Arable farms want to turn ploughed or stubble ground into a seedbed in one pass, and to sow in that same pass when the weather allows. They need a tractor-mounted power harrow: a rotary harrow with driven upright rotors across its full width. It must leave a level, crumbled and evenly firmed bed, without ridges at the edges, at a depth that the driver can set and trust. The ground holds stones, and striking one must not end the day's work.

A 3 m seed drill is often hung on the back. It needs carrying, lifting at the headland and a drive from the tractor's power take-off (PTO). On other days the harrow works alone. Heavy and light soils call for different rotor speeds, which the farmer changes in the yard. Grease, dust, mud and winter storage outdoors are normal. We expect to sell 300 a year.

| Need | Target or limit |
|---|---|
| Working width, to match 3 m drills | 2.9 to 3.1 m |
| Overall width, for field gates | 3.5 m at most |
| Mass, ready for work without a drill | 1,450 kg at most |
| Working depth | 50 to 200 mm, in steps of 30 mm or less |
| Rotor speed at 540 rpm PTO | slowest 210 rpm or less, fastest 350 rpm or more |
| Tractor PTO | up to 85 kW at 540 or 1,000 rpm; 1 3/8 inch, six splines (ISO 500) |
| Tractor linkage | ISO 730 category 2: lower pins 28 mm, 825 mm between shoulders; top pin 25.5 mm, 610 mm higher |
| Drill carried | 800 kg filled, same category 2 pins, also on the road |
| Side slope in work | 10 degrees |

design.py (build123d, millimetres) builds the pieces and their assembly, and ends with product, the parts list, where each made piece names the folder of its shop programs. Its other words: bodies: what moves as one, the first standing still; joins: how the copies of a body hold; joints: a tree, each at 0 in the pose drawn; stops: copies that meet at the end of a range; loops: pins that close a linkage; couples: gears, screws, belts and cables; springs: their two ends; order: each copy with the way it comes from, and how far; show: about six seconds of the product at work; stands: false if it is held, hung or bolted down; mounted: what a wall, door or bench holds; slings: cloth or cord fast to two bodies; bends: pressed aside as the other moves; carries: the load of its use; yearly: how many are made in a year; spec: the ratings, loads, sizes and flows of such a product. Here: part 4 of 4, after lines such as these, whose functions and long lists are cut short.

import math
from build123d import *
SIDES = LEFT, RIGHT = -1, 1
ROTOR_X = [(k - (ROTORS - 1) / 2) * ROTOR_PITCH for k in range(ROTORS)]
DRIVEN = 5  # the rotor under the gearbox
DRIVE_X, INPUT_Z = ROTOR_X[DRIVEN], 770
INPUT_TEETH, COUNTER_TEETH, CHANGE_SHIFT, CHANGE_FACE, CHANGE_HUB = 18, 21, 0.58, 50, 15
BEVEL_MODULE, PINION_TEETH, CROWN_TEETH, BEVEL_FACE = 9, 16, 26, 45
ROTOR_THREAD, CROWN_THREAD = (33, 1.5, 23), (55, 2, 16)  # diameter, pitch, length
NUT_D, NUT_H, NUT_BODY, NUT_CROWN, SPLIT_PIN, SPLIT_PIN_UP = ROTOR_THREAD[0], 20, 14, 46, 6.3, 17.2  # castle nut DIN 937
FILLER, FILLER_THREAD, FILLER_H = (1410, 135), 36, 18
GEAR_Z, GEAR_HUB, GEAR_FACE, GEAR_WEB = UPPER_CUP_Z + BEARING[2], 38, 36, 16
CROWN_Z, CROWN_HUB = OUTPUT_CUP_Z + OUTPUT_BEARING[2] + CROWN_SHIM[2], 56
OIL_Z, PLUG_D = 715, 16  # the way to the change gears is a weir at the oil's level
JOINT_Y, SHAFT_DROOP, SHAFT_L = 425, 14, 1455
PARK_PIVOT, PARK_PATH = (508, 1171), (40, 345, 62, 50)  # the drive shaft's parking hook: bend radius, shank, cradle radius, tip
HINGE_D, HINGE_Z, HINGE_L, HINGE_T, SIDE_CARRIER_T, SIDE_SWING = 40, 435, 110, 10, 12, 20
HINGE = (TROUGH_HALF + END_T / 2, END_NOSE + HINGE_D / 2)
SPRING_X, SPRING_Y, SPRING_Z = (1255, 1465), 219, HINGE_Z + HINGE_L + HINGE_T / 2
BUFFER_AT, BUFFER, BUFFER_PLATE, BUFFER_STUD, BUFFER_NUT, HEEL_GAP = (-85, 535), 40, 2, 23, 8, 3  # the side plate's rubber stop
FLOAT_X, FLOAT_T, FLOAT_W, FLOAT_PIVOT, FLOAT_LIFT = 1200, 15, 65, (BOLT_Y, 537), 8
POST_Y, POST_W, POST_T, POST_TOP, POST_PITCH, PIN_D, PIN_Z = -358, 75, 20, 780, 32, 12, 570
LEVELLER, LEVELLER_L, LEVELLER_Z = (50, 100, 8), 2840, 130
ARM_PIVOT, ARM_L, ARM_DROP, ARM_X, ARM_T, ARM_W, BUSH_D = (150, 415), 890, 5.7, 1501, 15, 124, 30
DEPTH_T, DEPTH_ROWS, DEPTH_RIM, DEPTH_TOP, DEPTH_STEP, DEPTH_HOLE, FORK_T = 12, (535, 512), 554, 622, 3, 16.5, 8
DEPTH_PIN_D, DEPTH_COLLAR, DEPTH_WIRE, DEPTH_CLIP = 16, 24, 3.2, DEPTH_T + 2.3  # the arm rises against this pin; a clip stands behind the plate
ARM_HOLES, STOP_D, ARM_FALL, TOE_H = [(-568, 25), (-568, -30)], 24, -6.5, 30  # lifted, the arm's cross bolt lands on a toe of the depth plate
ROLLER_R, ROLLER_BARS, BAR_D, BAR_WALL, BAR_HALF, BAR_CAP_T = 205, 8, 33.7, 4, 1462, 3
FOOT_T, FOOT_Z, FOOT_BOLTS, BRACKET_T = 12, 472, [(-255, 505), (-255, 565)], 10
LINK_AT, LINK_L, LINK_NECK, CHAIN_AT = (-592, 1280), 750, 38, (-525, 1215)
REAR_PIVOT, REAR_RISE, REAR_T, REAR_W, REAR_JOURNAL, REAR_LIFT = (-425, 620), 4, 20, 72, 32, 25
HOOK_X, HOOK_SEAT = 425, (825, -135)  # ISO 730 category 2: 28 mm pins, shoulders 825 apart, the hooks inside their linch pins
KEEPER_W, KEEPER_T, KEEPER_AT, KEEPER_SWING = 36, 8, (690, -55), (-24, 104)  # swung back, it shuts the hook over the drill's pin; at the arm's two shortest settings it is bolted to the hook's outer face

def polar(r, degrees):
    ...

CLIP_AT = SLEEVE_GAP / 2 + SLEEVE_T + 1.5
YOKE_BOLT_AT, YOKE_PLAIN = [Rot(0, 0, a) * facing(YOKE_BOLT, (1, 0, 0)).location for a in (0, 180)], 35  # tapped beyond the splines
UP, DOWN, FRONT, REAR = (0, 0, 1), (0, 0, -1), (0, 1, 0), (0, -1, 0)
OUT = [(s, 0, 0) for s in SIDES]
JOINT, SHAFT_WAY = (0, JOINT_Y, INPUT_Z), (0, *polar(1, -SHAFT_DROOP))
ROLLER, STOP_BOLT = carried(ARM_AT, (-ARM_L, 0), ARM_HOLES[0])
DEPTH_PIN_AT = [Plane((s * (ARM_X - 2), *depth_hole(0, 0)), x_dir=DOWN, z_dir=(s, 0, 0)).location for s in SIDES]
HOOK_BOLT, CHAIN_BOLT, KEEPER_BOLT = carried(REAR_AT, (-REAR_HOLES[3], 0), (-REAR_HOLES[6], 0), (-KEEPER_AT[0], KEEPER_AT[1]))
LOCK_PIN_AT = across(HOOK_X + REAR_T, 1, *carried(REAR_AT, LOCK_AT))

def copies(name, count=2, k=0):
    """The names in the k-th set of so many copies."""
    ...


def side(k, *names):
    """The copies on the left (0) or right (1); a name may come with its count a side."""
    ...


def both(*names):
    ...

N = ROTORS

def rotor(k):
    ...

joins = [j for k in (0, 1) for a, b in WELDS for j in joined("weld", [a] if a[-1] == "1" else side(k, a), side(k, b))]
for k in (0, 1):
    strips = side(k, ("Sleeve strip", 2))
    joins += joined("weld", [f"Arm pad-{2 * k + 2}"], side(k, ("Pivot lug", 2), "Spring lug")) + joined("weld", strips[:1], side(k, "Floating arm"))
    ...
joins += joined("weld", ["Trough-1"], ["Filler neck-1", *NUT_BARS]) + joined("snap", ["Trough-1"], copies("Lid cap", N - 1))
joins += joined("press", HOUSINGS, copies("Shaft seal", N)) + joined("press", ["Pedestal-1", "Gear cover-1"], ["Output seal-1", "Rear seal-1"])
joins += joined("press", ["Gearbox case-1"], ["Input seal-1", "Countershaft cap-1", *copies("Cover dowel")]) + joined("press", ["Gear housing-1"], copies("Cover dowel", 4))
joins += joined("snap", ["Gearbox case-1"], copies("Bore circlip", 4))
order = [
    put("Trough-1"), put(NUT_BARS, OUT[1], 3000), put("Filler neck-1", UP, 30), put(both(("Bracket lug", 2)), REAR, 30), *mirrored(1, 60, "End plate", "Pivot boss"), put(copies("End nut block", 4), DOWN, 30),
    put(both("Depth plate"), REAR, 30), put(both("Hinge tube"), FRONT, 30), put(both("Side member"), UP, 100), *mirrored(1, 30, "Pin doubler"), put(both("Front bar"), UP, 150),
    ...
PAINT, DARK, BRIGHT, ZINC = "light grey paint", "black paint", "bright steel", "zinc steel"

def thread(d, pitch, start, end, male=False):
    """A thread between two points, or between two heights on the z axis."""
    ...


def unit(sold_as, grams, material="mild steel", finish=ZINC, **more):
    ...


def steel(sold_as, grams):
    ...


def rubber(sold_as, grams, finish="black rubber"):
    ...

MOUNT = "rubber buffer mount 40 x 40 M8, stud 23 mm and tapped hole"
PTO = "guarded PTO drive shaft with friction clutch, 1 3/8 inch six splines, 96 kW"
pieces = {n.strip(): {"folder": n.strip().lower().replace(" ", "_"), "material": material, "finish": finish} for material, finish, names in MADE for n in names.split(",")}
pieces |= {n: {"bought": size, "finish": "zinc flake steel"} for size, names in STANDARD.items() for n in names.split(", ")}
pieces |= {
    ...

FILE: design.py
    "Lid cap": rubber("flanged snap-in cap for a 140 mm hole in 6 mm plate, nbr on steel", 260, PAINT), "Countershaft cap": rubber("end cover seal 100 x 10, nbr on steel", 90),
    "Cover dowel": steel("hardened dowel pin 10 m6 x 30, steel, ISO 8734", 18),
    # Shims are picked from 0.1 to 2 mm: those at the front and under the crown set the bevels' mesh, those at the rear the bearings' play
    "Shim": unit("shim ring 80 x 100 x 1, steel, DIN 988", 22, finish=BRIGHT), "Crown shim": unit("shim ring 70 x 90 x 1, steel, DIN 988", 20, finish=BRIGHT),
    "Bore circlip": unit("bore circlip DIN 472 100 x 3", 42, "spring steel"), "Gear circlip": unit("shaft circlip DIN 471 54 x 2", 11, "spring steel"),
    "R-clip": unit("spring cotter 2.5 mm for a 12 mm pin, DIN 11024", 5, "spring steel", flexible=True),
    "Depth clip": unit("R-clip 3.2 mm, for 12 to 16 mm pin, DIN11024, zinc-plated", 9, "spring steel", flexible=True),
    "Parking split pin": unit("opened split pin ISO1234 3.2 x 22, in 12 mm pin, zinc-plated steel", 2, set=True),
    "Keeper pin": unit("detent pin 12 x 40 with ring, stainless, 68 kN double shear", 60, "stainless steel 304", "stainless steel"),
    "Chain washer": unit("large or penny washer ISO7093 M20, 60 x 4, 300 HV, zinc steel", 78),
    **dict.fromkeys(("Floor bolt with thread lock", "Base bolt with thread lock"), unit("hex flange bolt M12 x 30, class 8.8, zinc plated, DIN 6921", 50, threads=[thread(12, 1.75, 0, -30, True)])),
    "Yoke bolt with thread lock": unit("hexagon bolt with plain shank ISO 4014 M12 x 60, class 10.9", 68, threads=[thread(12, 1.75, -30, -60, True)]),
    "Castle nut": unit("castle nut DIN 937 M33x1.5", 150, threads=[thread(*ROTOR_THREAD[:2], 0, NUT_H)]),
    "Crown nut": unit("self-locking shaft nut M55x2, 75 x 13", 170, threads=[thread(*CROWN_THREAD[:2], 0, 13)]), "Split pin": unit("opened split pin ISO1234 6.3 x 63, in 33 mm pin, zinc-plated steel", 16, set=True),
    "Breather plug": unit("breather plug M16x1.5 with sealing ring", 35, threads=[thread(PLUG_D, 1.5, 0, -12, True)]),
    "Level plug": unit("screw plug DIN910 M16x1.5 with sealing ring", 35, threads=[thread(PLUG_D, 1.5, 0, -12, True)]),

    "Drain plug": unit("taper screw plug DIN906 M16x1.5, steel, hexagon socket 8", 13, threads=[thread(PLUG_D, 1.5, 0, -10, True)]),
    "Filler cap": unit("filler cap M36x1.5 with breather, dipstick and sealing ring", 60, "PA6", "black plastic", threads=[thread(FILLER_THREAD, 1.5, 0, -12, True)]),
    "Buffer foot": unit(MOUNT, 28, threads=[thread(8, 1.25, 0, -BUFFER_STUD, True)]), "Buffer rubber": unit(MOUNT, 51, "rubber NR", "black rubber"),
    "Buffer head": unit(MOUNT, 22, threads=[thread(8, 1.25, BUFFER, BUFFER - BUFFER_NUT)]), "Buffer washer": unit("large or penny washer ISO7093 M8, 24 x 2, zinc steel", 6),
    "Top link": unit("top link, category 2, 750 mm, M27", 6500), "Chain": unit("carrying chain, grade 8, 10 mm long link, with M14 turnbuckle and end link", 2000),
    "Clutch yoke": unit(PTO, 9000, finish=DARK, threads=[thread(12, 1.75, *[tuple((p * Pos(0, 0, -z)).position) for z in (YOKE_PLAIN, 54)]) for p in YOKE_BOLT_AT]),
    "Joint cross": unit(PTO, 600, finish=BRIGHT), "Drive shaft": unit(PTO, 14000, finish=DARK), "Shaft guard": unit(PTO, 2500, "HDPE", "grey plastic")}
for name, seat, (d, pitch, length) in (("Rotor shaft", GEAR_Z + GEAR_HUB, ROTOR_THREAD), ("Output shaft", CROWN_Z + CROWN_HUB, CROWN_THREAD)):
    pieces[name]["threads"] = [thread(d, pitch, seat, seat + length, True)]


def hinge(name, on, point, axis, span=None, **more):
    return {"name": name, "type": "hinge", "on": on, "moves": name, "at": point, "axis": axis, **({"range": span} if span else {}), **more}


POST_RISE = FOOT_Z - LEVELLER_Z - LEVELLER[1]
X, HANDS, PULLS_OUT = (1, 0, 0), ("left", "right"), {"type": "slide", "comes_out": True}
product = {
    "name": "Tractor-mounted power harrow, 3 m",
    "yearly": 300,
    "pieces": pieces,
    "bodies": {
        "frame": ["Trough-1"],
        "input": ["Input shaft-1", "Input gear-1", "Gear circlip-2", "Rear bearing cone-2", "Front bearing cone-2", "Clutch yoke-1", *copies("Yoke bolt with thread lock")],
        "cross": ["Joint cross-1"], "drive shaft": ["Drive shaft-1"],
        "countershaft": ["Countershaft-1", "Counter gear-1", "Gear circlip-1", "Rear bearing cone-1", "Front bearing cone-1", "Bevel pinion-1"],
        **{f"rotor {k + 1}": rotor(k) for k in range(N)},
        "roller arms": both("Roller arm", "Arm fork *", "Roller bearing housing", ("Bearing bolt", 2), ("Bearing nut", 2), "Stop bush", "Stop bolt", "Stop nut"),
        "roller": copies("Roller bar", ROLLER_BARS) + both("Roller end plate", "Roller inner plate", ("Bar cap", ROLLER_BARS), "Axle plate", "Axle", ("Axle bolt", 4), ("Axle nut", 4), "Roller bearing ring", "Bearing set screw"),
        "levelling bar": both("Floating arm", ("Sleeve strip", 2), ("Sleeve cheek", 2)), "posts": ["Levelling bar-1", *both("Post")],
        "top link": ["Top link-1"], "parking hook": ["Parking hook-1", *copies("Parking split pin")],
        **{f"{hand} {body}": side(k, *names) for k, hand in enumerate(HANDS) for body, names in {
            "side plate": ("Side plate *", "Side carrier", "Upper lug", "Lower lug", ("Side bolt with thread lock", 3), "Hinge bolt", "Hinge nut"),
            "keeper": ("Keeper",), "post pin": ("Post pin",), "clip": ("R-clip",),
            "hook": ("Rear arm", "Hook", "Keeper bolt", "Keeper nut", "Hook bolt", "Chain bolt", "Hook nut with thread lock", "Chain sleeve", "Chain washer", "Chain nut"),
            "keeper pin": ("Keeper pin",), "depth pin": ("Depth pin",), "depth clip": ("Depth clip",)}.items()}},
    "joins": joins,
    "joints": [
        hinge("input", "frame", JOINT, FRONT), hinge("cross", "input", JOINT, X), hinge("drive shaft", "cross", JOINT, (0, *polar(1, 90 - SHAFT_DROOP))),
        hinge("countershaft", "frame", (DRIVE_X, 0, INPUT_Z), FRONT),
        *[hinge(f"rotor {k + 1}", "frame", (x, 0, GEAR_Z), UP) for k, x in enumerate(ROTOR_X)],
        hinge("roller arms", "frame", (0, *ARM_PIVOT), OUT[0], (ARM_FALL, 3 * DEPTH_STEP), holds_by="load",
              after={f"{hand} {body}": value for hand in HANDS for body, value in (("depth clip", 45), ("depth pin", 50), ("hook", REAR_LIFT))}),
        hinge("roller", "roller arms", (0, *ROLLER), OUT[0]),
        hinge("levelling bar", "frame", (0, *FLOAT_PIVOT), OUT[0], (0, FLOAT_LIFT), holds_by="load"),
        hinge("posts", "levelling bar", (0, POST_Y, PIN_Z), DOWN, (-POST_RISE, 5 * POST_PITCH), holds_by=["Post pin-1", "Post-1"],
              after={f"{hand} {body}": value for hand in HANDS for body, value in (("clip", 40), ("post pin", 55))}) | PULLS_OUT,
        hinge("top link", "frame", (0, *LINK_AT), X, (0, 235), holds_by="hand"), hinge("parking hook", "frame", (0, *PARK_PIVOT), OUT[0], (0, 220), holds_by="hand", after={"top link": 90}),
        *[joint for k, (hand, s) in enumerate(zip(HANDS, SIDES)) for joint in (
            hinge(f"{hand} side plate", "frame", (s * HINGE[0], HINGE[1], HINGE_Z), (0, 0, s), (0, SIDE_SWING)),
            hinge(f"{hand} hook", "frame", (s * HOOK_X, *REAR_PIVOT), OUT[0], (0, REAR_LIFT), holds_by="load"),
            hinge(f"{hand} keeper", f"{hand} hook", (s * HOOK_X, *KEEPER_BOLT), X, KEEPER_SWING, holds_by=side(k, "Keeper", "Hook"),  # stiff on its bolt; once shut, it is pinned
                  after={f"{hand} keeper pin": 55}),
            hinge(f"{hand} keeper pin", f"{hand} hook", LOCK_PIN_AT[k].position, OUT[k], (0, 55)) | PULLS_OUT,
            hinge(f"{hand} post pin", "levelling bar", (s * FLOAT_X, POST_Y, PIN_Z), OUT[0], (0, 55), after={f"{hand} clip": 40}) | PULLS_OUT,
            hinge(f"{hand} clip", f"{hand} post pin", (s * FLOAT_X + CLIP_AT, POST_Y, PIN_Z), UP, (0, 40), holds_by=side(k, "R-clip", "Post pin")) | PULLS_OUT,
            hinge(f"{hand} depth pin", "frame", DEPTH_PIN_AT[k].position, OUT[k], (0, 50), after={f"{hand} depth clip": 45}) | PULLS_OUT,
            hinge(f"{hand} depth clip", f"{hand} depth pin", (DEPTH_PIN_AT[k] * Pos(0, 0, -DEPTH_CLIP)).position, UP, (0, 45), holds_by=side(k, "Depth clip", "Depth pin")) | PULLS_OUT)]],
    "stops": [{"joint": "levelling bar", "at": 0, "between": ["Floating arm-1", "Arm pad-1"]}, {"joint": "levelling bar", "at": FLOAT_LIFT, "between": ["Floating arm-1", "Arm pad-2"]},
              {"joint": "posts", "at": -POST_RISE, "between": ["Levelling bar-1", "Leg foot-1"]}, {"joint": "top link", "at": 0, "between": ["Top link-1", "Tie-1"]},
              {"joint": "roller arms", "at": ARM_FALL, "between": ["Stop bush-1", "Depth plate-1"]}, {"joint": "parking hook", "at": 0, "between": ["Parking hook-1", "Tie-1"]},
              *[{"joint": f"{hand} side plate", "at": end, "between": side(k, *pair)} for k, hand in enumerate(HANDS)
                for end, pair in ((0, ("Side plate *", "Buffer head")), (SIDE_SWING, ("Lower lug", "End plate")))],
              *[{"joint": f"{hand} keeper", "at": end, "between": side(k, "Keeper", "Hook")} for k, hand in enumerate(HANDS) for end in KEEPER_SWING]],
    # The tractor holds the shaft's front end and chains hold its guard still; its soft hoods give as it droops to 40 degrees
    "loops": [{"between": ["drive shaft", "frame"], "at": Vector(JOINT) + Vector(SHAFT_WAY) * 600, "axis": SHAFT_WAY}],
    "couples": [
        {"follows": "countershaft", "drive": "input", "ratio": -INPUT_TEETH / COUNTER_TEETH, "between": ["Counter gear-1", "Input gear-1"]},
        {"follows": f"rotor {DRIVEN + 1}", "drive": "countershaft", "ratio": PINION_TEETH / CROWN_TEETH, "between": ["Crown gear-1", "Bevel pinion-1"]},
        *[{"follows": f"rotor {k + 1}", "drive": f"rotor {j + 1}", "ratio": -1, "between": [f"Rotor gear-{k + 1}", f"Rotor gear-{j + 1}"]}
          for k, j in [(k, k - 1) for k in range(DRIVEN + 1, N)] + [(k, k + 1) for k in reversed(range(DRIVEN))]]],
    # Steel chains. In work a drill on its own wheels lifts the hooks; without one, each chain is hung one or two links shorter for deep work
    "slings": [[f"Chain-{k + 1}", "frame", f"{hand} hook"] for k, hand in enumerate(HANDS)],
    "bends": [side(k, *pair) for k in (0, 1) for pair in (("R-clip", "Post pin"), ("Depth clip", "Depth pin"))],
    "springs": [{"copy": f"Spring-{k + 1}", "from": ["frame", (s * SPRING_X[0], SPRING_Y, SPRING_Z)], "to": [f"{hand} side plate", (s * SPRING_X[1], SPRING_Y, SPRING_Z)]}
                for k, (hand, s) in enumerate(zip(HANDS, SIDES))],
    "order": order,
    "show": [{"move": {"input": 1260 * k, "roller": 180 * k, "levelling bar": lift, "left side plate": swing, "right side plate": swing}, "seconds": 2.5, "steady": True}
             for k, lift, swing in ((1, FLOAT_LIFT, SIDE_SWING), (2, 0, 0))],
    "carries": [{"on": both("Hook"), "newtons": 9000}],  # a filled 3 m seed drill
    "spec": {"size": [3100, None, None], "grams": 1180000, "loads": [{"joint": "input", "newton_metres": 1700}]},  # 96 kW at 540 rpm
    "stands": False,
    "mounted": both("Hitch pin"),  # the tractor's top link holds the mast cheeks too
}
